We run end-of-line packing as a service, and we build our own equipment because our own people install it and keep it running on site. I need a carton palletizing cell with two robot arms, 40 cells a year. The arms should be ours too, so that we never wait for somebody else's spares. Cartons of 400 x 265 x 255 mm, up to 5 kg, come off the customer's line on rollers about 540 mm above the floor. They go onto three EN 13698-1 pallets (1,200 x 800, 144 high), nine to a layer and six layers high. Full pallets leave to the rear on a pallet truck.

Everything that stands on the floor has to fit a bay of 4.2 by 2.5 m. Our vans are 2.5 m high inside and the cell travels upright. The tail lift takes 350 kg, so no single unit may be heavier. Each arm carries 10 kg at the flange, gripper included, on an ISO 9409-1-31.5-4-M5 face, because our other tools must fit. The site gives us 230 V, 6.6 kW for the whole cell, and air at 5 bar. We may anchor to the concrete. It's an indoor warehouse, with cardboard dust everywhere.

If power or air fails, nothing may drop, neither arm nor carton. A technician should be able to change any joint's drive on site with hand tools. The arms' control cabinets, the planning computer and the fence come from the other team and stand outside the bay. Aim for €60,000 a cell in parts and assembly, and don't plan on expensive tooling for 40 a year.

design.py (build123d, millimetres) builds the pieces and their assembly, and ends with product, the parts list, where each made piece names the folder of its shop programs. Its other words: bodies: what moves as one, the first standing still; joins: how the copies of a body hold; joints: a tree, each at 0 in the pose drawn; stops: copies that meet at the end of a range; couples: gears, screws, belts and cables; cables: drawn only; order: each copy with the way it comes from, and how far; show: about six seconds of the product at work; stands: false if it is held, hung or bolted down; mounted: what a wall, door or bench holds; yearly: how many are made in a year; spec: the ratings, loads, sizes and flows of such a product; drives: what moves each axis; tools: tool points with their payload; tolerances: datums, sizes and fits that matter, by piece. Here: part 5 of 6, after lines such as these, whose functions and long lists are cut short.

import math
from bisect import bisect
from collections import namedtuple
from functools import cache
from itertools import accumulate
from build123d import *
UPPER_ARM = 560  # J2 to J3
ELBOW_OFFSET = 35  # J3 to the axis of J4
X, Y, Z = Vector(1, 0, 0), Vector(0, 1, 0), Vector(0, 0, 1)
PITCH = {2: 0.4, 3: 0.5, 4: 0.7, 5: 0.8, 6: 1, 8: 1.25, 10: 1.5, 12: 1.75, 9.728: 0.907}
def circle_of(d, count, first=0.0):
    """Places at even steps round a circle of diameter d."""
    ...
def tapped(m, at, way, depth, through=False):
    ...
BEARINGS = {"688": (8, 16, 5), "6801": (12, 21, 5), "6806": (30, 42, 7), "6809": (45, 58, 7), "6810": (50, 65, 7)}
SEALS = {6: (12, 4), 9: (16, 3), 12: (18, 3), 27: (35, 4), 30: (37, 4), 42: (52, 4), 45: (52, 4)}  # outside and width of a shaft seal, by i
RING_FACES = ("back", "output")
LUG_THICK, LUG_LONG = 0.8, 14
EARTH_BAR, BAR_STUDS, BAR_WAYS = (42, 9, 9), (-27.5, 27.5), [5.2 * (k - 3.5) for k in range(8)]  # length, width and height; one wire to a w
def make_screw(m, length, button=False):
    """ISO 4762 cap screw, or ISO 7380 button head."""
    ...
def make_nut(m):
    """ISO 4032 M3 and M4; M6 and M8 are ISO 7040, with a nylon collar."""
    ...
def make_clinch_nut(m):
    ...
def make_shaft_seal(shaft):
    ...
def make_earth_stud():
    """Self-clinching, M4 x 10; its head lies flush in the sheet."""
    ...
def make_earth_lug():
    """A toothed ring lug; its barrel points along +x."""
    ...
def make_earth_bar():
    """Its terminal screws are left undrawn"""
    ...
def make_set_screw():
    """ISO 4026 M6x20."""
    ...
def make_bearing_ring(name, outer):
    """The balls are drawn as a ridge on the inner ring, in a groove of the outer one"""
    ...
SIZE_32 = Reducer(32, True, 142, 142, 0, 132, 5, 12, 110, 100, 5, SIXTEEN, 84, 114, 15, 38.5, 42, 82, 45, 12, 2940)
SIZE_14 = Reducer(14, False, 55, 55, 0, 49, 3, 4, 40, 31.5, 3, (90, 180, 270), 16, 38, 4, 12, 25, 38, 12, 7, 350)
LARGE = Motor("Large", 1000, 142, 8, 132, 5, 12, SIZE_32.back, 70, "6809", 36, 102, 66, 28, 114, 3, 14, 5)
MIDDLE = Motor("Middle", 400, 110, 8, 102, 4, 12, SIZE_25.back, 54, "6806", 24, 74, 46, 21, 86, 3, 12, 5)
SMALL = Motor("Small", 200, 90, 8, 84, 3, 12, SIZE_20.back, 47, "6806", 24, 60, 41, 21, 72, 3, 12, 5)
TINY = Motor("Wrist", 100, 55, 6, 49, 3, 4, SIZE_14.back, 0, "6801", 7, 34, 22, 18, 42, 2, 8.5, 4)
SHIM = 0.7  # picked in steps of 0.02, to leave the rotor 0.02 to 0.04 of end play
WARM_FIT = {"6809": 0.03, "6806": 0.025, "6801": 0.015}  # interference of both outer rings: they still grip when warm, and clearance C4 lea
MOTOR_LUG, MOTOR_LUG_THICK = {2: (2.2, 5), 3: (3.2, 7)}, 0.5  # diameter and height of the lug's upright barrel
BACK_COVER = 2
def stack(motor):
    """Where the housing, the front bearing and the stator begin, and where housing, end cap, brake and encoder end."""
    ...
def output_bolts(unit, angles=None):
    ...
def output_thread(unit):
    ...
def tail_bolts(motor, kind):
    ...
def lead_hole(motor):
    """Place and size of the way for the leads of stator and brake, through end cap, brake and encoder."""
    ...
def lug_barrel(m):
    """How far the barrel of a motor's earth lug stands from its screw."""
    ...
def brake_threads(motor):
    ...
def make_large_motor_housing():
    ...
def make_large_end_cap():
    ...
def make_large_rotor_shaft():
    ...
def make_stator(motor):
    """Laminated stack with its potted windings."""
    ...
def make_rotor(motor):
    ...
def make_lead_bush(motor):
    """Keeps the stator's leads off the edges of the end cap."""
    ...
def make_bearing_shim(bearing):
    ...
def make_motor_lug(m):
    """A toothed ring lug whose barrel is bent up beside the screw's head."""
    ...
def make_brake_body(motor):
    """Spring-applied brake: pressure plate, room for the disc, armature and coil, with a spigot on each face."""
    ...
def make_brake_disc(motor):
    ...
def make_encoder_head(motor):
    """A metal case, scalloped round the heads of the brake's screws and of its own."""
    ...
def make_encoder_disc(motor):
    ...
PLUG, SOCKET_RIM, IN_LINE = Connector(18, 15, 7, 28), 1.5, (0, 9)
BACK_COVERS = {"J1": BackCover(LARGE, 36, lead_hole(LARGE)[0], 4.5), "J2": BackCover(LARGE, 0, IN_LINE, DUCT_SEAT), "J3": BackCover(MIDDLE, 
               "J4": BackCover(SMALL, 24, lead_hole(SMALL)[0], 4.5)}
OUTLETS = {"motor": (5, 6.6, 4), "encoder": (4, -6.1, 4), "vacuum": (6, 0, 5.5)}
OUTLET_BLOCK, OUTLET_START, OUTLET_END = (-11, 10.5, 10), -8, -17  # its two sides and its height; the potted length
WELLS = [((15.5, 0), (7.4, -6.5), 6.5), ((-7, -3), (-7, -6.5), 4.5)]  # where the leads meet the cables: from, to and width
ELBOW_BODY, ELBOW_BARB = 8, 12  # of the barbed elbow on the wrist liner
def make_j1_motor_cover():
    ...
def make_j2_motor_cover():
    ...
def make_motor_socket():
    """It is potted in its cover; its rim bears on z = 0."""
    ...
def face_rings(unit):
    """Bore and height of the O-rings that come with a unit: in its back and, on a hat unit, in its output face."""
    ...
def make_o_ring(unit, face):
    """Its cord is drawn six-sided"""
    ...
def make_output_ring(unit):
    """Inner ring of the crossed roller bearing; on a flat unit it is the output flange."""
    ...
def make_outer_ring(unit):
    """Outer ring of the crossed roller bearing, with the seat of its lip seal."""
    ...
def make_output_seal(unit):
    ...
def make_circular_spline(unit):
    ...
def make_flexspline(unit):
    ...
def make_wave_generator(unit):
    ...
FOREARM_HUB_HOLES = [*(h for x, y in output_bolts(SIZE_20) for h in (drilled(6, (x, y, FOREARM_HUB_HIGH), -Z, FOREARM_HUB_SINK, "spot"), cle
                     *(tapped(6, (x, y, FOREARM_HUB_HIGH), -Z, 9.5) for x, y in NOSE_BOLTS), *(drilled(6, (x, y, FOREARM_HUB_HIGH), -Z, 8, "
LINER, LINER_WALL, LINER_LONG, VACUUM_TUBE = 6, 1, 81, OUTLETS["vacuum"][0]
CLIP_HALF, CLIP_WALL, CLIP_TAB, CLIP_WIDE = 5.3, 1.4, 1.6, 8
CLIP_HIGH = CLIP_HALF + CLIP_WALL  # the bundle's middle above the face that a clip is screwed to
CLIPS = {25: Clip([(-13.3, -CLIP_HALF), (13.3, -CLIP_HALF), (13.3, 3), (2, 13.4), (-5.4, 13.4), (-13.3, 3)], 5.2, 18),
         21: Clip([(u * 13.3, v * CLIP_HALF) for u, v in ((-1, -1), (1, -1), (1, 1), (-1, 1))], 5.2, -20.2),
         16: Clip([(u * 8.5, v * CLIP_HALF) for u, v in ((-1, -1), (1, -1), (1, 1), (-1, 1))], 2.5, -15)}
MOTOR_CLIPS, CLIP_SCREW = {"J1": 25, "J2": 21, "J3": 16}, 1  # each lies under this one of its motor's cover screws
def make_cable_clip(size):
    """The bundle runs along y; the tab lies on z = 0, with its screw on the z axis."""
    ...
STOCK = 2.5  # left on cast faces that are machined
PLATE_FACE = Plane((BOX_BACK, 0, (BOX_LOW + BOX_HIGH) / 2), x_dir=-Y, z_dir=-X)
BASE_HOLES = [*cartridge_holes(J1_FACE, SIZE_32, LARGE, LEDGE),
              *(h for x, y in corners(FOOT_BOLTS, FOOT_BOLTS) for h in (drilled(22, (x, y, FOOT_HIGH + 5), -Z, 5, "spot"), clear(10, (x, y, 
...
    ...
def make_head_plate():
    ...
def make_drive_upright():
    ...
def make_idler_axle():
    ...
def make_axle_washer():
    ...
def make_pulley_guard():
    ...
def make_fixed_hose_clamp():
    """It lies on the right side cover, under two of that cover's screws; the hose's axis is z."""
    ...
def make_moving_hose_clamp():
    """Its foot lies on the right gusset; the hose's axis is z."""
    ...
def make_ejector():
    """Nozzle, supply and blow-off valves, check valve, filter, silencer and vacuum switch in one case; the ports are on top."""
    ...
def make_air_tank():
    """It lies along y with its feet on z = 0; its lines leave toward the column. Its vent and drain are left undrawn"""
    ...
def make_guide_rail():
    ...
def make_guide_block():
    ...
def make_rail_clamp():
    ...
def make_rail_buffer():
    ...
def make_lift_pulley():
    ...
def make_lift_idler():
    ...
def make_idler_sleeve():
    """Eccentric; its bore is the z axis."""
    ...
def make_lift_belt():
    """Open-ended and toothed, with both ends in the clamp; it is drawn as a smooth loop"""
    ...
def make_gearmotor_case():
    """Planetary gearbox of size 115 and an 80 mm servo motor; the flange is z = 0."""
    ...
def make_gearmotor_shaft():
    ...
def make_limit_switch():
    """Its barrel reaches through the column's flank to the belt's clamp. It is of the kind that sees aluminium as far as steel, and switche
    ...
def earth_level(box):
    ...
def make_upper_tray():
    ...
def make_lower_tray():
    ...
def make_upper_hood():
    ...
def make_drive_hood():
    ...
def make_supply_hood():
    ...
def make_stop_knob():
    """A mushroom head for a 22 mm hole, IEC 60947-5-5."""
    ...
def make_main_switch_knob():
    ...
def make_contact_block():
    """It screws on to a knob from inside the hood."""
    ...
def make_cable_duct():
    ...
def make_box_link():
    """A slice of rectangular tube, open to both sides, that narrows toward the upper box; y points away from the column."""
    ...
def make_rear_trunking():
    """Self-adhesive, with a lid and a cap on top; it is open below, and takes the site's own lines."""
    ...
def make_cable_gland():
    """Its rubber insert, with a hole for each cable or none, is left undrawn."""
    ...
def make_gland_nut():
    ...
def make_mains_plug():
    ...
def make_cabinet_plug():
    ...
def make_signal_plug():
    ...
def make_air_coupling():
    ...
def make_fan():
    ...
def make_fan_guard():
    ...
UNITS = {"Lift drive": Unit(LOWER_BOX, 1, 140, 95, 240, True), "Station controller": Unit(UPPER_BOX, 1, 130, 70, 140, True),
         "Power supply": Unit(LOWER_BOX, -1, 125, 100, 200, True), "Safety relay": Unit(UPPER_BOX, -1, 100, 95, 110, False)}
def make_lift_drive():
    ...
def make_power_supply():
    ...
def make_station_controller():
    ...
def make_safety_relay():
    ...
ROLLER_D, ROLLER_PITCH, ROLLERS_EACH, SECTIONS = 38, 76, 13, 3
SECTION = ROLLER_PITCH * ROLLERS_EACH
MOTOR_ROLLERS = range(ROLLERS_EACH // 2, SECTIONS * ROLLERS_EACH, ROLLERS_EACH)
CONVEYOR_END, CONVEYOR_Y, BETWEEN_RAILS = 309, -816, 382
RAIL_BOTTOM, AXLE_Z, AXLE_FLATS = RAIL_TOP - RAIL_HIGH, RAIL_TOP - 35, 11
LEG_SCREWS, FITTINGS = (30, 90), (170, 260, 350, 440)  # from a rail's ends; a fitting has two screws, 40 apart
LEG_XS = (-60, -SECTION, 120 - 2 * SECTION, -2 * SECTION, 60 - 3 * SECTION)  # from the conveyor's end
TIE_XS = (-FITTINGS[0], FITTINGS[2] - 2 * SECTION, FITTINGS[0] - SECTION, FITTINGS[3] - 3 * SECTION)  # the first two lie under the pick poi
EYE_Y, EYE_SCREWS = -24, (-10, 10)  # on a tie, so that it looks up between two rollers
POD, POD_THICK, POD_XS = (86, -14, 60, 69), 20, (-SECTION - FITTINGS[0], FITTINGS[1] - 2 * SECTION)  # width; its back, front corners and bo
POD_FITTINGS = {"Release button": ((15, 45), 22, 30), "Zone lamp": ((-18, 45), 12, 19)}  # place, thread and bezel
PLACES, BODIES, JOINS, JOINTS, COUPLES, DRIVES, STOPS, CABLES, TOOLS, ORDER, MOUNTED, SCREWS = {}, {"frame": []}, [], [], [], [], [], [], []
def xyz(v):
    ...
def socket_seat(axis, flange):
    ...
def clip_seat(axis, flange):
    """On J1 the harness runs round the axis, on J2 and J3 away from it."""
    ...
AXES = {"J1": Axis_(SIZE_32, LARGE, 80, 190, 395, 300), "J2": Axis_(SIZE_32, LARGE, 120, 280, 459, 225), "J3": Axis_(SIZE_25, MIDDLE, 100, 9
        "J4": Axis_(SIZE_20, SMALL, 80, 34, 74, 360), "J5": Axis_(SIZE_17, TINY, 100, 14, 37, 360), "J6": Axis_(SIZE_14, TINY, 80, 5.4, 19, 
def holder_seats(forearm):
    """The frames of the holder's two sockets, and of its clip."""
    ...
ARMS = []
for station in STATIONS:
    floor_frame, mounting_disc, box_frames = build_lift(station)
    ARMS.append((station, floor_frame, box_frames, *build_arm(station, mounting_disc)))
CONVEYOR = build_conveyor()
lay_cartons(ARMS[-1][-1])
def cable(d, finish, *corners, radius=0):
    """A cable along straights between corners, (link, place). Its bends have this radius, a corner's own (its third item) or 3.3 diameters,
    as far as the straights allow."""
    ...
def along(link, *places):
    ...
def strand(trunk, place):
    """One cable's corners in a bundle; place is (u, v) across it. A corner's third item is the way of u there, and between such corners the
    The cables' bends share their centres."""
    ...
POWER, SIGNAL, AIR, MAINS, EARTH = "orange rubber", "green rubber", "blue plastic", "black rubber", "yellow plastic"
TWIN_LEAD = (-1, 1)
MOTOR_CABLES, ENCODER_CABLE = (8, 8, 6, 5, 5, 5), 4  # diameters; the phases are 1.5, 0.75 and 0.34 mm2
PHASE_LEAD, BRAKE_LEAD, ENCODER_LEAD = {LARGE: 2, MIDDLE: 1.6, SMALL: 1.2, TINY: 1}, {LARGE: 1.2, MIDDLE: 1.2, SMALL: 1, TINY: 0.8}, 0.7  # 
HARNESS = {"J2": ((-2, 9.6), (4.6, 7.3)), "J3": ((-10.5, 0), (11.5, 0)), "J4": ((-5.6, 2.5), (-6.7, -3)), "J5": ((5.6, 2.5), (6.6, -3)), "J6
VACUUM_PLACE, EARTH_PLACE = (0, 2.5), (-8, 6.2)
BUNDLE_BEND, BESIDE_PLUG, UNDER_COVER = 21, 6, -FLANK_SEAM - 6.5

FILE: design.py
def wire_motor(axis, flange):
    """Three phases, the housing's earth, two brake leads and five encoder leads (5 V, ground, battery and the data pair), to the socket or the potted cables."""
    motor = AXES[axis].motor
    at, (lead, way_in), thick, thin, m = stack(motor), lead_hole(motor), PHASE_LEAD[motor], BRAKE_LEAD[motor], motor.tail_m
    hole, lug = Vector(*lead, at.tail), Vector(tail_bolts(motor, "earth")[0][0], lug_barrel(m), at.end - MOTOR_LUG[m][1])
    notch, head = Vector(motor.stator / 2 + 0.7 * thick, 0, at.tail), Vector(*WELLS[1][0], at.tail) if motor is TINY else hole - X * (way_in / 2 + 2.5)
    rise = lambda place, z: [Vector(*lead, z) + Vector(place), hole + Vector(place)]
    # each lead: its diameter, its colour, its way to the cover, and its place across the duct and behind the encoder
    leads = [*((thick, POWER, rise(place, at.stator - motor.stack), row * 1.05 * thick, 5.7) for place, row in zip(circle_of(1.16 * thick, 3), (0.5, 1.5, -1.5))),
             (thick, EARTH, [lug, lug - Z * thick, notch + Z * 3, notch], -0.525 * thick, 5.7),
             *((thin, MAINS, rise(circle_of(way_in - thin - 0.1, 1, 60 * s)[0], at.cap - 5), 2.8 * s, 3.2) for s in TWIN_LEAD),
             *((ENCODER_LEAD, SIGNAL, [head + Y * 0.8 * k], 0.8 * k, 3.2) for k in range(-2, 3))]
    for d, finish, way, aside, behind in leads:
        if motor is TINY:
            _, x, z = OUTLETS["encoder" if finish == SIGNAL else "motor"]
            end = Vector(x + (0.8 if d == thick else 0.5) * aside, OUTLET_START, at.tail - z + (4.5 - behind) * 0.6)
            rest = [Vector(way[-1].X, way[-1].Y, end.Z), end + Y * 2, end]
        else:
            _, _, socket, seat = BACK_COVERS[axis]
            contacts = Z * (at.tail - seat + BACK_COVER)
            if socket == IN_LINE:
                duct = (Vector(socket) - Vector(lead) - X * 2.5).normalized()
                end = Vector(socket) + Z.cross(-duct) * aside + duct * (5.7 - behind)
                rest = [Vector(way[-1].X, way[-1].Y, at.tail - behind), end + duct * (motor.stator / -2 + 18) + Z * (at.tail - behind), end + Z * (at.tail - behind), end + contacts]
            else:
                rest = [Vector(way[-1].X, way[-1].Y) + contacts]
        cable(d, finish, *along(flange, *way, *rest))


def through_clip(clip, size, sense):
    """The harness in a clip; sense is 1 if it runs along the clip's y."""
    return [(clip, Vector(-CLIPS[size].screw, s * sense * CLIP_WIDE / 2, CLIP_HIGH), -X * sense) for s in (-1, 1)]


def through_trunnion(link, y, clip, size):
    """The harness crosses a joint on its axis, beside the motor's plug, and runs out along the motor's cover to the clip."""
    slot = (link.frame.inverse() * clip.frame * Pos(0, 0, CLIP_HIGH)).position.Y
    return [(link, Vector(0, y, BESIDE_PLUG)), (link, Vector(0, y + 28, BESIDE_PLUG), -X), (link, Vector(0, slot, BESIDE_PLUG)), *through_clip(clip, size, 1)]


def loose_turn(link, x, *corners):
    """Corners of a coil about a line along z: (radius, angle, z)."""
    return along(link, *(Vector(x, 0, z) + (X * r).rotate(Axis.Z, a) for r, a, z in corners))


def wire_arm(links, motors, grip):
    """A motor cable (phases, earth and brake) and an encoder cable to each axis, and the vacuum tube to the wrist. They are rated for 360 degrees of
    twist a metre. They cross each joint on its axis, and twist over 520, 430, 640, 520 and 390 mm between two grips. Each of these lengths has slack: a loose
    turn in the base for J1, a crook under the turret's cap for J2, a loose turn in the upper arm for J3, and a hairpin each in the forearm for J4 and J5."""
    base, turret, upper, elbow, forearm, wrist, _ = links
    plate, leaving, cheek, ear = base.within(PLATE_FACE), elbow.within(Rot(0, 90 - J3_EXIT, 0)), turret.within(Pos(J2[0], 0, J2[1])), upper.within(Pos(0, 0, UPPER_ARM))
    (sockets, last_clip), clips, mouth = holder_seats(forearm), {axis: clip_seat(axis, motors[axis]) for axis in MOTOR_CLIPS}, TURRET_FLOOR + STOCK
    first, middle = clips["J1"], Vector(-CLIPS[25].screw, 0, CLIP_HIGH)
    swing = [(first, middle + Y * 42), *through_clip(first, 25, -1), (first, middle - Y * 56), *loose_turn(base, 0, (80, -15, 74), (80, 30, 58), (80, 78, 42), (80, 128, 30), (0, 0, 24)),
             (turret, Z * (mouth - 11), X), (turret, Z * (mouth + 5), X), (turret, Z * 256)]
    shoulder = [*swing, (turret, Vector(0, -90, 256)), *along(cheek, (-47, -97, -40), (-47, -97, 51), (0, -97, 51)), *through_trunnion(upper, -97, clips["J2"], 21),
                (upper, Vector(0, -47, 80)), *loose_turn(upper, -17, *((34, -15 + 70 * k, 125 + 45 * k) for k in range(5)))]
    bend = [*along(ear, (4, -78.5, -160), (4, -78.5, -95)), *through_trunnion(leaving, -100, clips["J3"], 16)]
    roll = [(leaving, Vector(0, -38.4, 72)), *along(elbow, (69, 0, ELBOW_OFFSET), (100, 0, ELBOW_OFFSET)), *along(forearm, (224, 0, 0), (248, 24, -34), (305, -23, -33), (368, 33, -29), (431, 16, -31))]
    trunk = [*shoulder, *bend, *roll, (forearm, Vector(431, HOLDER_FLOOR - CLIP_HIGH, 0)), *through_clip(last_clip, 16, 1)]
    # Where each axis's cables leave the harness, their own way from there, and how far before the plug they turn toward it
    branches = {"J1": (0, along(base, (-62, 26, 82), (6, 34, 82), (6, 34, 30)), 31), "J2": (len(swing) + 1, along(cheek, (-8, -86, -88), (62, -96, -38), (62, -98, 16)), 26),
                "J3": (len(shoulder), along(ear, (-20, -78.5, -160), (-20, -78.5, -80), (-38, -95, -15), (-38, -98, 43), (2, -98, 43)), 28),
                "J4": (len(trunk), along(forearm, (384, -12, 6), (355, 9, 6), (332, 18, 30), (278, 24, 30)), 22), "J5": (len(trunk), [], 8), "J6": (len(trunk), [], 8)}
    for k, (axis, (leaves, own, before)) in enumerate(branches.items()):
        seat = sockets[axis].within(Pos(0, 0, HOLDER_WALL + SOCKET_RING - SOCKET_RIM) * Rot(0, 0, -90)) if axis in sockets else socket_seat(axis, motors[axis])
        top = Z * (SOCKET_RIM + PLUG.long)
        for kind, (d, finish, aside) in enumerate(((MOTOR_CABLES[k], POWER, -ENCODER_CABLE / 2), (ENCODER_CABLE, SIGNAL, MOTOR_CABLES[k] / 2))):
            x, y = encoder_plug(k) if kind else (SOCKET_AT[0] + 12 * (k % 3 - 1), SOCKET_AT[1] + 12 * (k // 3) - 6)
            start = along(plate, (x, y, -PLUG_TOP), (x, y, -48), (x / 2, -34, -52)) if kind else along(plate, (x, y, -SOCKET_DEEP), (x, y, -44))
            cable(d, finish, *start, *(strand(trunk, HARNESS[axis][kind])[:leaves] if leaves else []), *strand([*own, (seat, top + Z * before), (seat, top, X)], (aside, 0)))
            if not kind:  # the earth core leaves the jacket's end, and goes to the bar
                way = Vector(PLATE_EARTH[0] + BAR_WAYS[2 * (k % 3) + k // 3], PLATE_EARTH[1], 3 - EARTH_BAR[2])
                cable(PHASE_LEAD[AXES[axis].motor], EARTH, *along(plate, (x, y, -SOCKET_DEEP), (way.X, y + 8, -28), (way.X, way.Y, -28), way))
        wire_motor(axis, motors[axis])
    # The wrist motors' own cables, to their sockets; those of J6 go with the vacuum tube under the cable cover and through the trunnion
    potted = lambda axis, line, y: (motors[axis], Vector(OUTLETS[line][1], y, stack(TINY).tail - OUTLETS[line][2]))
    to_wrist = lambda line, y, z: [*along(forearm, (287, y, z), (287, UNDER_COVER, z), (470, UNDER_COVER, -OUTLETS[line][1])), (wrist, Vector(-3, UNDER_COVER, -0.7 * OUTLETS[line][1])), potted("J6", line, OUTLET_END - 3)]
    for line, finish, aside in (("motor", POWER, -2), ("encoder", SIGNAL, 2.5)):
        d, tail, (y5, z5), (y6, z6) = OUTLETS[line][0], HOLDER_XS[0] - SOCKET_TAIL, *HOLDER_SOCKETS.values()
        cable(d, finish, potted("J5", line, OUTLET_START), potted("J5", line, -44), *along(forearm, (252, -35, -20 - aside), (298, y5, z5 - aside), (tail, y5, z5 - aside)))
        cable(d, finish, (forearm, Vector(tail, y6, z6 + aside)), *to_wrist(line, y6, z6 + aside), potted("J6", line, OUTLET_START))
    cable(VACUUM_TUBE, AIR, *along(plate, (*VACUUM_AT, -6), (*VACUUM_AT, -36), (15, -35, -62)), *strand(trunk, VACUUM_PLACE), *along(forearm, (386, -15.2, 0), (362, -34, 0), (335, -34, 0)),
          *to_wrist("vacuum", -10, 0), potted("J6", "vacuum", -ELBOW_BODY / 2))
    cable(4, SIGNAL, *along(plate, (*DATA_AT, -12), (*DATA_AT, -34), (20, -10, -40), (*BUS_PLUG, -40), (*BUS_PLUG, -PLUG_TOP)))
    bar = [Vector(PLATE_EARTH[0] + x, PLATE_EARTH[1], 3 - EARTH_BAR[2]) for x in BAR_WAYS[-2:]]
    cable(3, EARTH, *along(plate, (SOCKET_AT[0] + 19, SOCKET_AT[1], -SOCKET_DEEP), (SOCKET_AT[0] + 19, SOCKET_AT[1], -34), bar[1] - Z * 28, bar[1]))
    cable(3, EARTH, *along(plate, bar[0], bar[0] - Z * 40), *strand(trunk, EARTH_PLACE)[:len(swing)], *along(turret.within(TURRET_EARTH), (LUG_LONG + 16, 0, 26), (LUG_LONG + 16, 0, 2), (LUG_LONG, 0, 2)))
    for (x, y), way in zip(CUPS, PORT_WAYS):
        cable(4, MAINS, *along(grip, way * (HUB_D / 2 + 3) + Z * PORT_Z, Vector(x, y, PORT_Z) - way * 9))


GLAND_HOLES, LANE, NICHE = [(0, 0), *circle_of(16, 6)], 86, 685  # in a gland's insert; beside a lower unit; behind the column
LEAD_Y = 70  # where the cables leave a lower unit


def lead(trays, unit, gland, hole, drop):
    """From a unit down through a gland of the lower box on its flank; an upper unit's cable comes through the duct and passes beside the lower one."""
    box, side, _, _, high, _ = UNITS[unit]
    lower, x, (u, v) = trays["Lift drive" if side > 0 else "Power supply"], LOWER_BOX.entries[gland], GLAND_HOLES[hole]
    start, lane = (0.55 * x + u, (DUCT_X if box is UPPER_BOX else LEAD_Y) + v), math.copysign(LANE, x) + u
    inside = along(lower, (*start, 205), (lane, DUCT_X + v, 145), (lane, LEAD_Y + v, -40), (lane, LEAD_Y + v, -140)) if box is UPPER_BOX else along(lower, (*start, -150))
    return [(trays[unit], Vector(*start, -high / 2)), *inside, *along(lower, *((x + u, ENTRY_Y + v, z) for z in (-205, (LOWER_BOX.low - LOWER_BOX.high) / 2 - drop)))]


def to_plug(floor, name, z):
    """Down the niche from the height z, and along the floor to a plug."""
    _, x, low = PLUGS[name]
    return along(floor, (x, NICHE, z), (x, NICHE, low), (x, PLUG_Y, low))


def wire_lift(station, floor, trays, base):
    """The lines to the platform. They hang in the hose, whose U rises half as fast as the lift, and go over the upper box into the niche."""
    plate, foot, low = base.within(PLATE_FACE), base.within(Rot(0, 0, 90)), LOWER_BOX.low
    hood, port = Vector(SOCKET_AT[0] - HOOD_OUTLET[0], SOCKET_AT[1], PLATE_THICK + HOOD_OUTLET[1]), lambda name, z: (0, EJECTOR_Y + EJECTOR_PORTS[name], z)
    ports, top, inside = EJECTOR_HIGH - DISC_THICK, CARRIAGE_MIDDLE + CARRIAGE[1] / 2 + 25, COLUMN_FACE - 20
    starts = {"data": (along(plate, (*DATA_AT, 52), (*DATA_AT, 85)) + along(foot, (-42, 237, 160)), 160), "air": (along(foot, port("air", ports - 10), port("air", 145)), 145),
              "ejector": (along(foot, port("ejector", ports), port("ejector", 130)), 130),
              "rail clamp": (along(foot, (GUSSET_X, inside, CARRIAGE_MIDDLE + 50), (GUSSET_X, inside, CARRIAGE_MIDDLE + 70), (30, inside, CARRIAGE_MIDDLE + 92), (30, inside, top), (GUSSET_X, CARRIAGE_FACE, top), (GUSSET_X, 340, top)), 175)}
    ends = {name: to_plug(floor, name, 1600) for name in ("data", "air")}
    # The air goes from its plug to the tank beside the column's foot, and from there up the niche
    level_of = lambda name: FLOOR_THICK + TANK_PORTS[name][0]
    to_tank = lambda name: along(floor, *((x, y, level_of(name)) for x, y in ((110, 600), (110, 382), (TANK_PORT_X, 362), (TANK_PORT_X, TANK_Y + TANK[1] / 2 + 2))))
    ends["air"][1:] = along(floor, (PLUGS["air"][1], NICHE, level_of("outlet"))) + to_tank("outlet")
    cable(TANK_PORTS["inlet"][1], MAINS, *to_tank("inlet")[::-1], *to_plug(floor, "air", level_of("inlet")))
    cable(TANK_PORTS["switch"][1], MAINS, *to_tank("switch")[::-1], *lead(trays, "Station controller", 0, 3, low - level_of("switch"))[::-1])
    for name, (u, v) in zip(LINES, circle_of(14, 3, 230)):  # the motor cables lie together in both plugs
        starts[name] = along(plate, hood + Vector(0, v, u)), PLATE_FACE.origin.Z + SOCKET_AT[1] + v
        ends[name] = [(floor, at + shift) for (_, at), shift in zip(to_plug(floor, "motor", 1600), (Vector(v, -u), Vector(v, -u, -u), Vector(v, 0, -u)))]
    for name, unit, gland, y, drop in (("ejector", "Station controller", 0, 660, 60), ("rail clamp", "Lift drive", 1, 645, 85)):
        ends[name] = [*along(floor, (70, y, 1640), (70, y, low - drop)), *lead(trays, unit, gland, 4, drop)[::-1]]
    mouth = MOVING_HOSE[2] - MOVING_CLAMP[1] / 2

    def loop(u, v, depth):
        """From the moving clamp round the U to the fixed one, and so deep into both."""
        (x, y, _), (a, b), bottom = MOVING_HOSE, HOSE_LEG, mouth - HOSE_SPARE - station.lift / 2 - HOSE_BEND - u
        fixed = Vector(FIXED_HOSE) + Vector(v, u, -FIXED_CLAMP[1] / 2)
        return [(foot, Vector(x + v, y - u, mouth + depth)), (foot, Vector(x + v, y - u, bottom), HOSE_BEND + u), (foot, Vector(a + v, b + u, bottom), HOSE_BEND + u),
                (foot, Vector(a + v, b + u, mouth + 150)), (floor, fixed - Z * 30), (floor, fixed + Z * depth)]

    cable(HOSE, MAINS, *loop(0, 0, HOSE_SOCKET))
    for name, (d, u, v) in LINES.items():
        (start, level), over, way = starts[name], 1700 - 2 * u + v, loop(u, v, 0)
        upper, lower = way[0][1], way[-1][1]
        cable(d, MAINS, *start, (foot, Vector(upper.X, upper.Y, level)), *way[1:-1], *along(floor, (lower.X, lower.Y, over), (lower.X, ends[name][0][1].Y, over)), *ends[name])
    cable(VACUUM_TUBE, MAINS, *along(plate, (*VACUUM_AT, -6), (*VACUUM_AT, 70)), *along(foot, port("vacuum", 107), port("vacuum", ports - 10)))
    socket = Vector(UPRIGHT_X + UPRIGHT_THICK + 228, LIFT_AXIS_Y, DRIVE_Z + 58)
    for d, hole, x in ((10, 0, -10), (5, 4, 10)):
        niche = Vector(40 + x, 648 + x, 0)
        cable(d, MAINS, *lead(trays, "Lift drive", 2, hole, 60), *along(floor, niche + Z * (low - 60), niche + Z * (socket.Z + 50), socket + Vector(x, 0, 50), socket + X * x))
    for z, s, hole in zip(SWITCH_ZS, (1, -1), (5, 6)):
        x, y, drop = -COLUMN_WIDE / 2 - SWITCH_HIGH / 2, COLUMN_FACE + COLUMN_DEEP + 15, 180 + 8 * s
        cable(4, MAINS, *along(floor, (x, SWITCH_Y + 6.5, z), (x, y, z), (-60 + 5 * s, y, z), (-60 + 5 * s, y, low - drop)), *lead(trays, "Lift drive", 1, hole, drop)[::-1])


def to_bar(tray, box, way, y):
    """From y in a box down into one way of its earth bar."""
    return along(tray, *((EARTH_X, out, earth_level(box) + BAR_UP + BAR_WAYS[way]) for out in (y, BOX_SHEET + EARTH_BAR[2] - 3)))

def wire_boxes(floor, trays):
    """Supply, stop circuit and signals between a station's four units, and to its plugs."""
    drive, control, supply, safety = (trays[name] for name in UNITS)
    half, high, low = (LOWER_BOX.high - LOWER_BOX.low) / 2, (UPPER_BOX.high - UPPER_BOX.low) / 2, LOWER_BOX.low
    jacket = Vector(LANE, PANEL_Y, PANEL["Main switch"] - 75)  # the mains cable's cores part here; its earth core is the longest
    cable(9, MAINS, *along(supply, jacket, jacket - Z * 50), *lead(trays, "Power supply", 1, 0, 235)[-2:], (floor, Vector(PLUGS["mains"][1], NICHE, low - 235)), *to_plug(floor, "mains", low - 300))
    for y in TWIN_LEAD:
        cable(3.5, MAINS, *along(supply, jacket + Vector(1.2, 2 * y, 0), jacket + Vector(1.2, 2 * y, 15), jacket + Vector(0, 7 * y, 40), jacket + Vector(0, 7 * y, 60)))
    cable(3.5, EARTH, *along(supply, jacket - X * 2.2, jacket + Vector(-2.2, 0, 25), (60, 115, -50), (-60, 115, -125)), *to_bar(supply, LOWER_BOX, 4, 115))
    flanks = [[*to_bar(trays[unit], LOWER_BOX, 1, 60)[::-1], (trays[unit], Vector(-50, ENTRY_Y, -160)), *lead(trays, unit, gland, 2, 95)[-2:]] for unit, gland in (("Power supply", 2), ("Lift drive", 1))]
    cable(3, EARTH, *flanks[0], *flanks[1][::-1])
    for lower, upper in ((supply, safety), (drive, control)):
        cable(3, EARTH, *to_bar(lower, LOWER_BOX, 7, 42)[::-1], *along(lower, (EARTH_X, 42, 170), (-62, DUCT_X + 8, 215)), (upper, Vector(-62, DUCT_X + 8, 20 - high)), *to_bar(upper, UPPER_BOX, 4, DUCT_X + 8))
    for z in TWIN_LEAD:
        cable(3.5, MAINS, *along(supply, (80, PANEL_Y - 15, 5 * z), (80, 73, 5 * z), (UNITS["Power supply"].wide / 2, 73, 5 * z)))
    cable(8, MAINS, *along(safety, (-40, 60, -55), (-40, 60, -75), (-60, ENTRY_Y, -125), (-60, ENTRY_Y, -high - 34), (-66, BOX_OUT + 31, -high - 88)), (supply, Vector(-69, BOX_OUT + 31, -half - 55)), *lead(trays, "Power supply", 0, 0, 55)[::-1])
    for d, start, end, drop in ((9, ("Power supply", 2, 0), ("Lift drive", 1, 0), 110), (6, ("Power supply", 2, 1), ("Station controller", 0, 0), 125),
                                (6, ("Safety relay", 3, 0), ("Lift drive", 1, 1), 140), (5, ("Safety relay", 3, 1), ("Station controller", 0, 1), 155)):
        cable(d, MAINS, *lead(trays, *start, drop), *lead(trays, *end, drop)[::-1])
    for name, start in (("bus", ("Station controller", 0, 2)), ("cabinet stop", ("Safety relay", 3, 2)), ("guard", ("Safety relay", 3, 3))):
        cable(6, MAINS, *lead(trays, *start, 220), *to_plug(floor, name, low - 400))
    cable(5, MAINS, *along(supply, (66, PANEL_Y, PANEL["Stop"]), (45, PANEL_Y, PANEL["Stop"]), (10, DUCT_X, PANEL["Stop"])), (safety, Vector(10, DUCT_X, -UNITS["Safety relay"].high / 2)))
    cable(6, MAINS, (drive, Vector(0, DUCT_X, UNITS["Lift drive"].high / 2)), (control, Vector(0, DUCT_X, -UNITS["Station controller"].high / 2)))
    for name, unit in UNITS.items():
        tray, lid, lug = trays[name], BOX_OUT - BOX_SHEET - 2, earth_level(unit.box) + LUG_LONG
        cable(3, EARTH, *along(tray, (-unit.wide / 2, 30, -20), (EARTH_X, 30, -20)), *to_bar(tray, unit.box, 6, 30))
        cable(3, EARTH, *along(tray, (0, lid, lug), (0, lid, lug + 25), (EARTH_X, lid - 14, lug + 25)), *to_bar(tray, unit.box, 2, 90))
        for x in TWIN_LEAD * unit.fan:
            cable(1.4, MAINS, *along(tray, (x, BOX_OUT - BOX_SHEET - 25, unit.box.fan), (x, unit.out, min(unit.box.fan, unit.high / 2 - 10))))


def wire_cell(line, ties, button, pods, stations):
    """The conveyor's cables, and the stop circuit between the stations, lie in the far rail and on the floor plates."""
    (left, left_trays), (right, right_trays) = stations
    edge, out, first, last, behind = BETWEEN_RAILS / 2, BETWEEN_RAILS / 2 + 66, LEG_XS[3], LEG_XS[0], COLUMN_Y + FOOT_BACK + 10
    onto = Vector(ANCHOR_EDGE + 30 - FLOOR_OUT, FLOOR_ENDS[0], 16)  # the cables come onto the left plate here, inboard of its anchor

    def in_rail(x, leg, y, level):
        """From x along the far rail, and down beside a leg."""
        toward = math.copysign(1, leg - x)
        return along(line, (x + 80 * toward, edge + 30, RAIL_BOTTOM + level), (leg - 130 * toward, edge + 30, RAIL_BOTTOM + level), (leg - 70 * toward, y, RAIL_BOTTOM + level), (leg, y, RAIL_BOTTOM + level), (leg, y, 16))

    def into(floor, trays, *entry):
        """From the floor plate up to a gland."""
        corners = lead(trays, *entry, LOWER_BOX.low - 16)[::-1]
        return [(floor, (floor.frame.inverse() * Pos(Vector(corners[0][0].point(corners[0][1])))).position), *corners[1:]]

    starts = [*((x, along(line, (x, edge + 8, AXLE_Z), (x, edge + 30, AXLE_Z))) for x in (-(k + 0.5) * ROLLER_PITCH for k in MOTOR_ROLLERS)),
              *((x - 75, along(tie, (16, EYE_Y, 11), (edge - 70, EYE_Y, 11), (edge - 70, 75, 11), (edge - 50, 75, -30), (out, 75, -30))) for x, tie in zip(TIE_XS, ties))]
    for k, (x, start) in enumerate(starts):
        climb = along(line, (x, out, RAIL_BOTTOM + 48 - 6 * k)) if k >= len(MOTOR_ROLLERS) else []
        cable(5, MAINS, *start, *climb, *in_rail(x, last - 6 * k, out, 48 - 6 * k)[2 * (k == len(MOTOR_ROLLERS)):], *into(right, right_trays, "Station controller", 3, k + 1))
    for x, pod in zip(POD_XS, pods):  # under the rollers to the far rail, and to the left station's controller
        for k, (at, *_) in enumerate(POD_FITTINGS.values()):
            u, level = x - at[0], 26 + 5 * k + 10 * (pod is pods[0])
            cable(4, MAINS, *along(pod, (*at, -POD_THICK - 7), (*at, -POD_THICK - 22)), *along(line, (u, 20 - edge, RAIL_BOTTOM - POD_THICK - 22), (u, 60 - edge, RAIL_BOTTOM - 6), (u, out, RAIL_BOTTOM - 6), (u, out, RAIL_BOTTOM + level)),
                  *in_rail(u, first + level / 2, out + 7, level)[2 * (pod is pods[1]):], *along(left, onto + X * (level - 10), (level - 70 - FOOT_WIDE / 2, behind, 16), (FOOT_WIDE / 2 + 30, behind, 16)),
                  *into(left, left_trays, "Station controller", 3, 1 + k + 2 * (pod is pods[0])))
    x = FITTINGS[1] - SECTIONS * SECTION
    cable(5, MAINS, *along(button, (0, 62, -48), (0, 62, -70)), *along(line, (x, out, RAIL_BOTTOM - 74), (x, out, RAIL_BOTTOM + 18)),
          *in_rail(x, first - 8, out, 18), *along(left, onto), *into(left, left_trays, "Safety relay", 3, 4))
    cable(6, MAINS, *into(left, left_trays, "Safety relay", 3, 5)[::-1], *along(left, onto + X * 8), *in_rail(last, first, out, 18)[:0:-1], *in_rail(first, last + 8, out, 18)[1:],
          *along(right, (250, behind, 16)), *into(right, right_trays, "Safety relay", 3, 5))


for arm_station, floor_frame, box_frames, arm_links, arm_motors, grip_frame in ARMS:
    wire_arm(arm_links, arm_motors, grip_frame)
    wire_lift(arm_station, floor_frame, box_frames, arm_links[0])
    wire_boxes(floor_frame, box_frames)
wire_cell(*CONVEYOR, [arm[1:3] for arm in ARMS])

INFEED = 200
SHOW = [
    {"move": {"left lift": 600, "left J4": 35, "right lift": 380, "right J4": 10, "infeed 1": INFEED, "infeed 2": INFEED,
              **{f"roller {k + 1}": math.degrees(2 * INFEED / ROLLER_D) for k in MOTOR_ROLLERS}}, "seconds": 1.6},
    {"move": {"left J1": -48.5, "left J2": 69.9, "left J3": -55.6, "left J4": 0, "left J5": -14.3, "left J6": 18.2,
              "right J1": -75.6, "right J2": -35.8, "right J3": 39.8, "right J4": 0, "right J5": -4, "right J6": 4.6}, "seconds": 2.2},
    {"move": {"left lift": 100, "right lift": 100}, "seconds": 1.5},
]

# ================================================================ the list of pieces
CAST, BAR, STEEL, SHEET = "aluminium A356", "aluminium 6061-T6", "mild steel S235", "steel DC01"
WHITE, BLACK, ANODISED = "#e6e6e4 paint", "black paint", "aluminium"
MADE = {
    (CAST, WHITE): ["Base", "Turret", "Upper arm", "Elbow housing", "Forearm", "Wrist body"],
    ("PA12", WHITE): ["Left turret cap", "Right turret cap", "Left elbow cover", "Right elbow cover", "Elbow hatch", "Belt cover", "Cable cover"],
    ("PA12", "white plastic"): [*(f"{axis} motor cover" for axis in AXES), "Socket holder"],
    ("stainless steel 304", "steel"): ["Wrist liner"],
    (BAR, WHITE): ["Saddle cover", "Connector plate"],
    ("silicone", "#d2d2d0 rubber"): ["Elbow gasket", "Forearm gasket"],
    (BAR, ANODISED): [*(f"{m.name} {part}" for m in (LARGE, MIDDLE, SMALL, TINY) for part in ("motor housing", "end cap")), "Input cap", "Motor plate", "Belt clamp", "Clamp jaw"],
    (BAR, "black anodised"): ["Gripper hub", "Gripper bracket", "Cup holder", "Carriage", "Button pod"],
    ("aluminium 6063-T6", BLACK): ["Column", "Side cover", "Front cover", "Rail cover"],
    ("aluminium 6063-T6", "white paint"): ["Box link"],
    ("aluminium 6063-T6", ANODISED): ["Rail angle"],
    ("steel C45", "steel"): [*(f"{kind} rotor shaft" for kind in ("Large", "Middle", "Small", "J5", "J6")), "Input shaft", "Base hub", "Shoulder hub", "Elbow hub", "Forearm hub",
                             "Arm trunnion", "Wrist trunnion", "Idler axle"],
    ("steel C45", "blackened steel"): ["Tool flange"],
    ("alloy steel 42CrMo4", "blackened steel"): ["Stop dog", "Stop slider"],
    (STEEL, "zinc steel"): ["Crush tube"],
    ("acetal (POM)", "white plastic"): ["Base cable tube", "Elbow cable tube"],
    (STEEL, BLACK): ["Left floor plate", "Right floor plate", "Column foot", "Head plate", "Drive upright", "Platform beam", "Back plate", "Gusset", "Mounting disc",
                     "Side rail", "Leg", "Leg head", "Leg foot", "Cross tie", "End stop"],
    (SHEET, BLACK): ["Lower tray", "Drive hood", "Supply hood", "Pulley guard"],
    ("aluminium 5052-H32", ANODISED): ["Upper tray", "Upper hood"],
    ("FR4", "green plastic"): ["Interface board"],
}
PIECES = {name: {"folder": name.lower().replace(" ", "_"), "material": material, "finish": finish} for (material, finish), names in MADE.items() for name in names}


def female(holes):
    return [{"male": False, "d": h.d, "pitch": PITCH[h.d], "from": xyz(h.at), "to": xyz(h.at + h.way * h.depth)} for h in holes]


def thread(male, d, pitch, start, end):
    """One thread along a piece's z axis."""
    return [{"male": male, "d": d, "pitch": pitch, "from": [0, 0, start], "to": [0, 0, end]}]


def buy(name, finish, grams, threads=(), **words):
    """A bought piece, or the parts of a bought unit; grams: {piece: its mass}."""
    for k, (piece, mass) in enumerate(grams.items()):
        PIECES[piece] = {"bought": name, "finish": finish, "grams": round(mass, 1), **({"threads": list(threads)} if threads and k == 0 else {}), **words}


for axis_name, (gear, _, gear_ratio, *_) in AXES.items():
    shares = ({"circular spline": 0.235, "bearing inner ring": 0.135, "bearing outer ring": 0.42, "flexspline": 0.09, "wave generator": 0.115} if gear.hat else
              {"bearing inner ring": 0.315, "bearing outer ring": 0.11 if gear.flange else 0.2, "circular spline": 0.34, "flexspline": 0.018, "wave generator": 0.115})
    shares |= {"lip seal": 0.005} if gear is not SIZE_14 else {}
    reducer_name = f"strain wave reducer size {gear.size}, {gear_ratio}:1, {'hat type' if gear.hat else 'flat'}, hollow, with crossed roller bearing and O-rings"
    buy(reducer_name, "steel", {f"{axis_name} {part}": share * gear.grams for part, share in shares.items()}, female(tapped(gear.out_m, (x, y, 0), -Z, output_thread(gear)) for x, y in output_bolts(gear)))
    buy(reducer_name, "black rubber", {f"{axis_name} {face} O-ring": 0.003 * ring_d for face, (ring_d, _) in zip(RING_FACES, face_rings(gear))}, material="rubber NBR")
for kit, torque, masses in ((LARGE, 3.2, (900, 330, 750, 90, 90, 30)), (MIDDLE, 1.3, (380, 120, 380, 40, 55, 15)), (SMALL, 0.64, (250, 80, 260, 30, 40, 10)), (TINY, 0.2, (60, 20, 60, 8, 14, 3))):
    buy(f"frameless servo motor {kit.stator}, {kit.watts} W, {torque} N m", "steel", {f"{kit.name} stator": masses[0], f"{kit.name} rotor": masses[1]})
    buy(f"spring-applied brake {kit.tube}, 24 V, {2 * torque:.1f} N m", "blackened steel", {f"{kit.name} brake body": masses[2], f"{kit.name} brake disc": masses[3]}, female(brake_threads(kit)))
    buy(f"absolute hollow-shaft encoder {kit.tube}, 5 V, 20 bit, multi-turn on a 3 V cell, five leads", "black anodised", {f"{kit.name} encoder head": masses[4], f"{kit.name} encoder disc": masses[5]})
for number, mass in (("688", 4), ("6801", 6), ("6806", 26), ("6809", 40), ("6810", 52)):  # all greased and sealed on both sides
    buy(f"BEARING {number}{' C4' * (number in WARM_FIT)}", "steel", {f"Bearing {number} outer ring": 0.6 * mass, f"Bearing {number} inner ring": 0.4 * mass})
for screw_name, (screw_m, screw_length, low_head, plated) in SCREWS.items():
    PIECES[screw_name] = {"bought": f"{'ISO7380' if low_head else 'ISO4762'} M{screw_m}x{screw_length}", **({"finish": "zinc steel"} if plated else {})}
for pin_size in ("5x10", "6x16", "8x16"):
    PIECES[f"Dowel {pin_size}"] = {"bought": f"ISO2338 {pin_size}"}
for standard, designation in {"Set screw M6x20": "ISO4026 M6x20", "Nut M3": "ISO4032 M3", "Nut M4": "ISO4032 M4", "Lock nut M6": "ISO7040 M6", "Lock nut M8": "ISO7040 M8",
                              "Clinch nut M3": "CLINCH M3", "Clinch nut M4": "CLINCH M4", "Earth stud": "STUD M4x10", "Foot washer": "ISO7089 M10"}.items():
    PIECES[standard] = {"bought": designation}
for shaft_d, (seal_d, seal_wide) in SEALS.items():
    buy(f"shaft seal {shaft_d} x {seal_d} x {seal_wide}, FKM", "black rubber", {f"Shaft seal {shaft_d}": 0.0012 * (seal_d**2 - shaft_d**2) * seal_wide}, material="rubber FKM")
hybrid = f"keyed hybrid motor connector M{PLUG.thread}, three phases and earth 630 V 14 A, eight screened signal contacts"
buy(f"{hybrid}: panel socket", "nickel", {"Motor socket": 7.5}, thread(True, PLUG.thread, 0.75, SOCKET_RIM, SOCKET_RIM + PLUG.barrel))
buy(f"{hybrid}: cable socket", "nickel", {"Cable socket": 20}, thread(True, PLUG.thread, 0.75, 0, HOLDER_WALL + SOCKET_RING + PLUG.barrel))
buy(f"{hybrid}: plug", "nickel", {"Motor plug": 30}, thread(False, PLUG.thread, 0.75, SOCKET_RIM, SOCKET_RIM + PLUG.barrel))
buy(f"knurled ring nut M{PLUG.thread} x 0.75", "nickel", {"Socket ring": 2.5}, thread(False, PLUG.thread, 0.75, 0, SOCKET_RING))
for number in WARM_FIT:
    buy(f"ground shim ring for bearing {number}, {SHIM} thick or as picked", "steel", {f"Shim {number}": 0.03 * BEARINGS[number][1]})
for bush_d in (3, 5, 6):
    buy(f"silicone lead bush {bush_d}", "black rubber", {f"Lead bush {bush_d}": 0.1}, material="silicone")
for lug_m in MOTOR_LUG:
    buy(f"toothed ring lug M{lug_m}, bent 90 degrees", "tin", {f"Motor lug M{lug_m}": 0.1 * lug_m}, material="copper")
for clip_size in CLIPS:
    buy(f"rubber-lined steel cable clip {clip_size}", "black rubber", {f"Cable clip {clip_size}": 0.25 * clip_size})
buy("split rubber strain relief bush 30 x 14", "black rubber", {"Harness bush": 7}, material="rubber EPDM")
buy(f"earth bar, {len(BAR_WAYS)} screw terminals of 6 mm2", "brass", {"Earth bar": 28})
buy("split rubber grommet 42 x 28", "black rubber", {"Arm grommet": 15}, material="rubber EPDM")
buy("split rubber grommet 25 x 22", "black rubber", {"Wrist grommet": 4}, material="rubber EPDM")
buy("cable gland M32 with strain relief and a multi-hole insert", "black plastic", {"Cable gland": 22}, thread(True, GLAND, 1.5, 0, 9), material="PA6")
buy("gland lock nut M32 x 1.5", "black plastic", {"Gland nut": 5}, thread(False, GLAND, 1.5, 0, 6), material="PA6")
buy("toothed ring lug M4 for 2.5 mm2 earth wire", "tin", {"Earth lug": 1}, material="copper")
buy("mains plug IEC 60309, 230 V 16 A, with earth", "blue plastic", {"Mains plug": 130})
buy("motor plug M40, 630 V, 12 x 16 A and 8 x 5 A with earth, for the arm's drive cabinet", "black plastic", {"Cabinet plug": 250})
buy("signal plug M12, 17 ways", "black plastic", {"Signal plug": 30})
buy("air coupling plug NW 7.2 for 6 mm hose", "brass", {"Air coupling": 25})
for clamp_end, clamp_grams in (("Fixed", 380), ("Moving", 110)):
    buy(f"{clamp_end.lower()} end clamp for corrugated hose {HOSE}, split, with a strain relief insert", "black plastic", {f"{clamp_end} hose clamp": clamp_grams}, material="PA6-GF30")
buy("end washer 30 x 8.4 x 3", "blackened steel", {"Axle washer": 15})
buy("compressed-air tank 10 l, with check valve at the inlet, pressure switch 4.5 bar, hand vent valve and drain", "black paint", {"Air tank": 5000})
buy("push-in fitting M5 for 4 mm tube", "blackened steel", {"Tube nipple": 3}, thread(True, 5, PITCH[5], 0, -6))
buy("timing pulley HTD 3M, 20 teeth, two flanges", "aluminium", {"Wrist pulley": 4})
buy("timing pulley HTD 3M, 20 teeth, one flange", "aluminium", {"Input pulley": 4})
buy("timing belt HTD 492-3M-6", "black rubber", {"Wrist belt": 7}, material="rubber")
buy("shaft seal 40 x 55 x 6", "black rubber", {"Flange seal": 9}, material="rubber NBR")
buy("heavy-duty connector set 6B: bulkhead housing with locking lever, side-entry hood, inserts 500 V, 12 x 16 A and 8 x 10 A with earth", "black paint", {"Base socket": 150, "Base plug": 210})
buy("panel socket M12, 17 ways", "nickel", {"Data socket": 20}, thread(True, BULKHEAD, 1, -14, 0) + thread(True, BULKHEAD, 1, 5, 14))
buy("cable plug M12, 17 ways, shielded", "black plastic", {"Data plug": 30}, thread(False, BULKHEAD, 1, 5, 14))
buy("push-in bulkhead union M12 for 6 mm tube", "nickel", {"Vacuum bulkhead": 18}, thread(True, BULKHEAD, 1, -14, 0))
buy("lock nut M12 x 1", "nickel", {"Bulkhead nut": 3}, thread(False, BULKHEAD, 1, 0, 3))
buy("hexagon standoff M3 x 10", "brass", {"Standoff": 1.6}, female([tapped(3, (0, 0, 0), Z, STANDOFF)]))
buy("compact ejector, 1.0 nozzle, 5 bar, -85 kPa, with normally open supply valve, blow-off valve, check valve, filter and vacuum switch, 24 V", "black plastic", {"Ejector": 210})
buy("barbed elbow M5 for 6 x 4 mm tube, with a sealing coat", "nickel", {"Barbed elbow": 3}, thread(True, 5, PITCH[5], 0, -4))
buy(f"plain bush {LINER} x {LINER + 2} x {SEAL_SEAT - BUSH_SEAT}, PTFE-lined", "bronze", {"Liner bush": 0.5})
buy("silicone gasket 20 x 10 x 4.8", "black rubber", {"Vacuum gasket": 0.5}, material="silicone")
buy("push-in banjo elbow M8 for 4 mm tube", "black plastic", {"Banjo elbow": 12}, thread(True, 8, PITCH[8], 0, 15))
buy(f"suction cup {CUP_D}, G1/8", "#4a9be0 rubber", {"Suction cup": 18}, thread(True, G_EIGHTH, PITCH[G_EIGHTH], 0, -7), material="silicone")
buy(f"linear guide rail size 25 x {RAIL_LONG}, black chromed", "blackened steel", {"Guide rail": 5600})
buy("linear guide block size 25", "steel", {"Guide block": 510}, female(tapped(6, (x, y, BLOCK_HIGH), -Z, 9) for x, y in BLOCK_SCREWS))
buy("spring-applied rail clamp size 25, 24 V", "steel", {"Rail clamp": 900}, female(tapped(6, (x, y, BLOCK_HIGH), -Z, 9) for x, y in BLOCK_SCREWS))
buy("clamp-on rail end stop size 25 with buffer", "black plastic", {"Rail buffer": 120})
buy("timing pulley AT10, 25 teeth, for 50 mm belt", "aluminium", {"Lift pulley": 620}, female([PULLEY_TAP]))
buy("toothed idler AT10, 25 teeth, on ball bearings and an eccentric sleeve", "aluminium", {"Lift idler": 600, "Idler sleeve": 300})
buy("timing belt 50 AT10, open-ended, steel cords", "black rubber", {"Lift belt": 1270}, material="TPU")
buy("servo gearmotor 750 W, planetary gearbox 32:1 with taper roller output bearings for 6 kN radial, with brake and encoder", "black paint", {"Gearmotor case": 10000, "Gearmotor shaft": 800}, female(tapped(8, (x, y, 0), Z, 18) for x, y in GEARBOX_SCREWS))
buy("inductive limit switch 24 V, flush, 3 mm on all metals (factor 1)", "black plastic", {"Limit switch": 25})
buy("self-adhesive trunking 50 x 35 with lid and end cap", "black plastic", {"Rear trunking": 110}, material="PVC")
buy("cable duct 150 x 36", "black plastic", {"Cable duct": 130}, material="PVC")
buy("fan 120 x 25, 24 V 3 W", "black plastic", {"Fan": 160}, female(tapped(4, (x, y, 0), -Z, 12) for x, y in FAN_SCREWS))
buy("fan guard 120", "black plastic", {"Fan guard": 30}, material="ABS")
buy("servo drive 48 V, 20 A and 50 A peak, with safe torque off, brake output and braking resistor", "grey plastic", {"Lift drive": 1800})
buy("power supply 230 V to 48 V 20 A and 24 V 10 A (15 A for 4 s), with fuses", "aluminium", {"Power supply": 2400})
buy("fieldbus controller 24 V, 8 inputs, 8 outputs of 4 A, 16 A together", "grey plastic", {"Station controller": 600})
buy("safety relay 24 V, four two-channel inputs, four two-channel outputs", "yellow plastic", {"Safety relay": 600})
for switch, kind, colour in (("Stop", "emergency stop button 22 mm, two channels", "red plastic"), ("Main switch", "main switch 22 mm, two poles, 230 V 16 A, lockable", "black plastic")):
    buy(f"{kind}: knob", colour, {f"{switch} knob": 35}, thread(True, 22, 1, -12, 0))
    buy(f"{kind}: contact block", "grey plastic", {f"{switch} contacts": 45}, thread(False, 22, 1, -12, 0))
buy("conveyor roller 38 x 378 with a PJ belt head, 11 mm hexagon spring axle", "#77736e steel", {"Roller shell": 620, "Roller axle": 330})
buy("motor roller 38 x 378, 24 V 35 W, with driver", "#77736e steel", {"Motor roller shell": 760, "Motor roller axle": 460})
buy("elastic ribbed belt 2 PJ 246, stretched to 253", "black rubber", {"Roller belt": 3}, material="rubber")
for fitting, kind in zip(POD_FITTINGS, ("piezo push button 22 mm, 24 V", "LED indicator 12 mm, 24 V")):
    fitting_d = POD_FITTINGS[fitting][1]
    buy(f"{kind}, stainless, with a potted lead", "stainless steel", {fitting: 2 * fitting_d}, thread(True, fitting_d, 1, -POD_THICK - 7, 0))
    buy(f"panel nut M{fitting_d} x 1", "nickel", {f"Panel nut M{fitting_d}": fitting_d / 7}, thread(False, fitting_d, 1, -3, 0))
buy("diffuse photoelectric sensor 24 V", "black plastic", {"Photo eye": 15}, female(tapped(4, (x, 0, 0), Z, 11) for x in EYE_SCREWS))
buy("emergency stop button in a die-cast case, two channels", "red paint", {"Stop button": 220})
buy("carton 399 x 265 x 255, filled", "#dcb288 card", {"Carton": 5000}, material="card", prop=True)
buy("pallet EN 13698-1, 1200 x 800", "pine", {"Pallet": 25000}, material="pine", prop=True)

DOWEL_POSITION, FOOT_DOWEL_POSITION = 0.02, 0.025  # of both holes of a pair of dowels, which are reamed in one set-up on the mill
DOWELLED = [("Mounting disc", DISC_HOLES, FOOT_DOWEL_POSITION), ("Base", BASE_HOLES, FOOT_DOWEL_POSITION), ("Turret", TURRET_HOLES, DOWEL_POSITION), ("Stop dog", DOG_HOLES, DOWEL_POSITION),
            ("Elbow housing", ELBOW_HOLES, DOWEL_POSITION), ("Forearm hub", FOREARM_HUB_HOLES, DOWEL_POSITION)]
TOLERANCES = {name: {"features": [{"at": [round(v, 3) for v in hole.at + hole.way * 4], "d": hole.d, "position": zone} for hole in holes if hole.kind == "ream"]} for name, holes, zone in DOWELLED}


def copies(name, part):
    return [at * part for at in PLACES[name]]


if __name__ == "__main__":
    assembly = Compound(children=[
        *copies("Left floor plate", make_left_floor_plate()),  # Left floor plate
        *copies("Column", make_column()),  # Column
        *copies("Guide rail", make_guide_rail()),  # Guide rail
        *copies("Guide block", make_guide_block()),  # Guide block
        *copies("Rail buffer", make_rail_buffer()),  # Rail buffer
        *copies("Gearmotor case", make_gearmotor_case()),  # Gearmotor case
        *copies("Gearmotor shaft", make_gearmotor_shaft()),  # Gearmotor shaft
        *copies("Lift pulley", make_lift_pulley()),  # Lift pulley
        *copies("Lift idler", make_lift_idler()),  # Lift idler
        *copies("Lift belt", make_lift_belt()),  # Lift belt
        *copies("Head plate", make_head_plate()),  # Head plate
        *copies("Belt clamp", make_belt_clamp()),  # Belt clamp
        *copies("Clamp jaw", make_clamp_jaw()),  # Clamp jaw
        *copies("Platform beam", make_platform_beam()),  # Platform beam
        *copies("Back plate", make_back_plate()),  # Back plate
        *copies("Mounting disc", make_mounting_disc()),  # Mounting disc
        *copies("Gusset", make_gusset()),  # Gusset
        *copies("Column foot", make_column_foot()),  # Column foot
        *copies("Cap screw M10x30", make_screw(10, 30)),  # Cap screw M10x30
        *copies("Cap screw M6x25", make_screw(6, 25)),  # Cap screw M6x25
        *copies("Limit switch", make_limit_switch()),  # Limit switch
        *copies("Cap screw M4x20", make_screw(4, 20)),  # Cap screw M4x20
        *copies("Rail clamp", make_rail_clamp()),  # Rail clamp
        *copies("Idler sleeve", make_idler_sleeve()),  # Idler sleeve
        *copies("Idler axle", make_idler_axle()),  # Idler axle
        *copies("Axle washer", make_axle_washer()),  # Axle washer
        *copies("Cap screw M8x20", make_screw(8, 20)),  # Cap screw M8x20
        *copies("Drive upright", make_drive_upright()),  # Drive upright
        *copies("Cap screw M8x30", make_screw(8, 30)),  # Cap screw M8x30
        *copies("Set screw M6x20", make_set_screw()),  # Set screw M6x20
        *copies("Cap screw M6x50", make_screw(6, 50)),  # Cap screw M6x50
        *copies("Carriage", make_carriage()),  # Carriage
        *copies("Cap screw M6x20", make_screw(6, 20)),  # Cap screw M6x20
        *copies("Cap screw M8x25", make_screw(8, 25)),  # Cap screw M8x25
        *copies("Button screw M8x30", make_screw(8, 30, True)),  # Button screw M8x30
        *copies("Front cover", make_front_cover()),  # Front cover
        *copies("Cap screw M5x10", make_screw(5, 10)),  # Cap screw M5x10
        *copies("Side cover", make_side_cover()),  # Side cover
        *copies("Button screw M5x12", make_screw(5, 12, True)),  # Button screw M5x12
        *copies("Fixed hose clamp", make_fixed_hose_clamp()),  # Fixed hose clamp
        *copies("Cap screw M5x20", make_screw(5, 20)),  # Cap screw M5x20
        *copies("Moving hose clamp", make_moving_hose_clamp()),  # Moving hose clamp
        *copies("Cap screw M6x16", make_screw(6, 16)),  # Cap screw M6x16

        *copies("Ejector", make_ejector()),  # Ejector
        *copies("Air tank", make_air_tank()),  # Air tank
        *copies("Cap screw M4x12", make_screw(4, 12)),  # Cap screw M4x12
        *copies("Pulley guard", make_pulley_guard()),  # Pulley guard
        *copies("Cap screw M5x12", make_screw(5, 12)),  # Cap screw M5x12
        *copies("Lower tray", make_lower_tray()),  # Lower tray
        *copies("Drive hood", make_drive_hood()),  # Drive hood
        *copies("Clinch nut M3", make_clinch_nut(3)),  # Clinch nut M3
        *copies("Fan", make_fan()),  # Fan
        *copies("Fan guard", make_fan_guard()),  # Fan guard
        *copies("Button screw M4x16 bright", make_screw(4, 16, True)),  # Button screw M4x16 bright
        *copies("Box link", make_box_link()),  # Box link
        *copies("Earth stud", make_earth_stud()),  # Earth stud
        *copies("Earth bar", make_earth_bar()),  # Earth bar
        *copies("Nut M4", make_nut(4)),  # Nut M4
        *copies("Cable gland", make_cable_gland()),  # Cable gland
        *copies("Gland nut", make_gland_nut()),  # Gland nut
        *copies("Button screw M4x8", make_screw(4, 8, True)),  # Button screw M4x8
        *copies("Lift drive", make_lift_drive()),  # Lift drive
        *copies("Cap screw M6x12", make_screw(6, 12)),  # Cap screw M6x12
        *copies("Earth lug", make_earth_lug()),  # Earth lug
        *copies("Clinch nut M4", make_clinch_nut(4)),  # Clinch nut M4
        *copies("Button screw M4x6", make_screw(4, 6, True)),  # Button screw M4x6
        *copies("Button screw M3x6", make_screw(3, 6, True)),  # Button screw M3x6
        *copies("Cable duct", make_cable_duct()),  # Cable duct
        *copies("Upper tray", make_upper_tray()),  # Upper tray
        *copies("Upper hood", make_upper_hood()),  # Upper hood
        *copies("Station controller", make_station_controller()),  # Station controller
        *copies("Button screw M3x6 bright", make_screw(3, 6, True)),  # Button screw M3x6 bright
        *copies("Supply hood", make_supply_hood()),  # Supply hood
        *copies("Power supply", make_power_supply()),  # Power supply
        *copies("Stop knob", make_stop_knob()),  # Stop knob
        *copies("Stop contacts", make_contact_block()),  # Stop contacts
        *copies("Main switch knob", make_main_switch_knob()),  # Main switch knob
        *copies("Main switch contacts", make_contact_block()),  # Main switch contacts
        *copies("Safety relay", make_safety_relay()),  # Safety relay
        *copies("Rear trunking", make_rear_trunking()),  # Rear trunking
        *copies("Mains plug", make_mains_plug()),  # Mains plug
        *copies("Cabinet plug", make_cabinet_plug()),  # Cabinet plug
        *copies("Signal plug", make_signal_plug()),  # Signal plug
        *copies("Air coupling", make_air_coupling()),  # Air coupling
        *copies("Base", make_base()),  # Base
        *copies("Turret", make_turret()),  # Turret
        *copies("Upper arm", make_upper_arm()),  # Upper arm
        *copies("Elbow housing", make_elbow_housing()),  # Elbow housing
        *copies("Large motor housing", make_large_motor_housing()),  # Large motor housing
        *copies("Large end cap", make_large_end_cap()),  # Large end cap
        *copies("Large rotor shaft", make_large_rotor_shaft()),  # Large rotor shaft
        *copies("Large stator", make_stator(LARGE)),  # Large stator
        *copies("Large rotor", make_rotor(LARGE)),  # Large rotor
        *copies("Shaft seal 45", make_shaft_seal(45)),  # Shaft seal 45
        *copies("Bearing 6809 outer ring", make_bearing_ring("6809", True)),  # Bearing 6809 outer ring
        *copies("Bearing 6809 inner ring", make_bearing_ring("6809", False)),  # Bearing 6809 inner ring
        *copies("Shim 6809", make_bearing_shim("6809")),  # Shim 6809
        *copies("Lead bush 6", make_lead_bush(LARGE)),  # Lead bush 6
        *copies("Motor lug M3", make_motor_lug(3)),  # Motor lug M3
        *copies("Large brake body", make_brake_body(LARGE)),  # Large brake body
        *copies("Large brake disc", make_brake_disc(LARGE)),  # Large brake disc
        *copies("Large encoder head", make_encoder_head(LARGE)),  # Large encoder head
        *copies("Large encoder disc", make_encoder_disc(LARGE)),  # Large encoder disc
        *copies("Cap screw M3x6", make_screw(3, 6)),  # Cap screw M3x6
        *copies("Cap screw M3x30", make_screw(3, 30)),  # Cap screw M3x30
        *copies("J1 motor cover", make_j1_motor_cover()),  # J1 motor cover
        *copies("Cable clip 25", make_cable_clip(25)),  # Cable clip 25
        *copies("Cap screw M3x16", make_screw(3, 16)),  # Cap screw M3x16
        *copies("Motor socket", make_motor_socket()),  # Motor socket
        *copies("Cap screw M3x12", make_screw(3, 12)),  # Cap screw M3x12
        *copies("J1 wave generator", make_wave_generator(SIZE_32)),  # J1 wave generator
        *copies("J1 flexspline", make_flexspline(SIZE_32)),  # J1 flexspline
        *copies("J1 bearing inner ring", make_output_ring(SIZE_32)),  # J1 bearing inner ring
        *copies("J1 circular spline", make_circular_spline(SIZE_32)),  # J1 circular spline
        *copies("J1 bearing outer ring", make_outer_ring(SIZE_32)),  # J1 bearing outer ring
        *copies("J1 lip seal", make_output_seal(SIZE_32)),  # J1 lip seal
        *copies("J1 back O-ring", make_o_ring(SIZE_32, 0)),  # J1 back O-ring
        *copies("J1 output O-ring", make_o_ring(SIZE_32, 1)),  # J1 output O-ring
        *copies("Cap screw M5x45", make_screw(5, 45)),  # Cap screw M5x45
        *copies("J2 motor cover", make_j2_motor_cover()),  # J2 motor cover
        *copies("Cable clip 21", make_cable_clip(21)),  # Cable clip 21
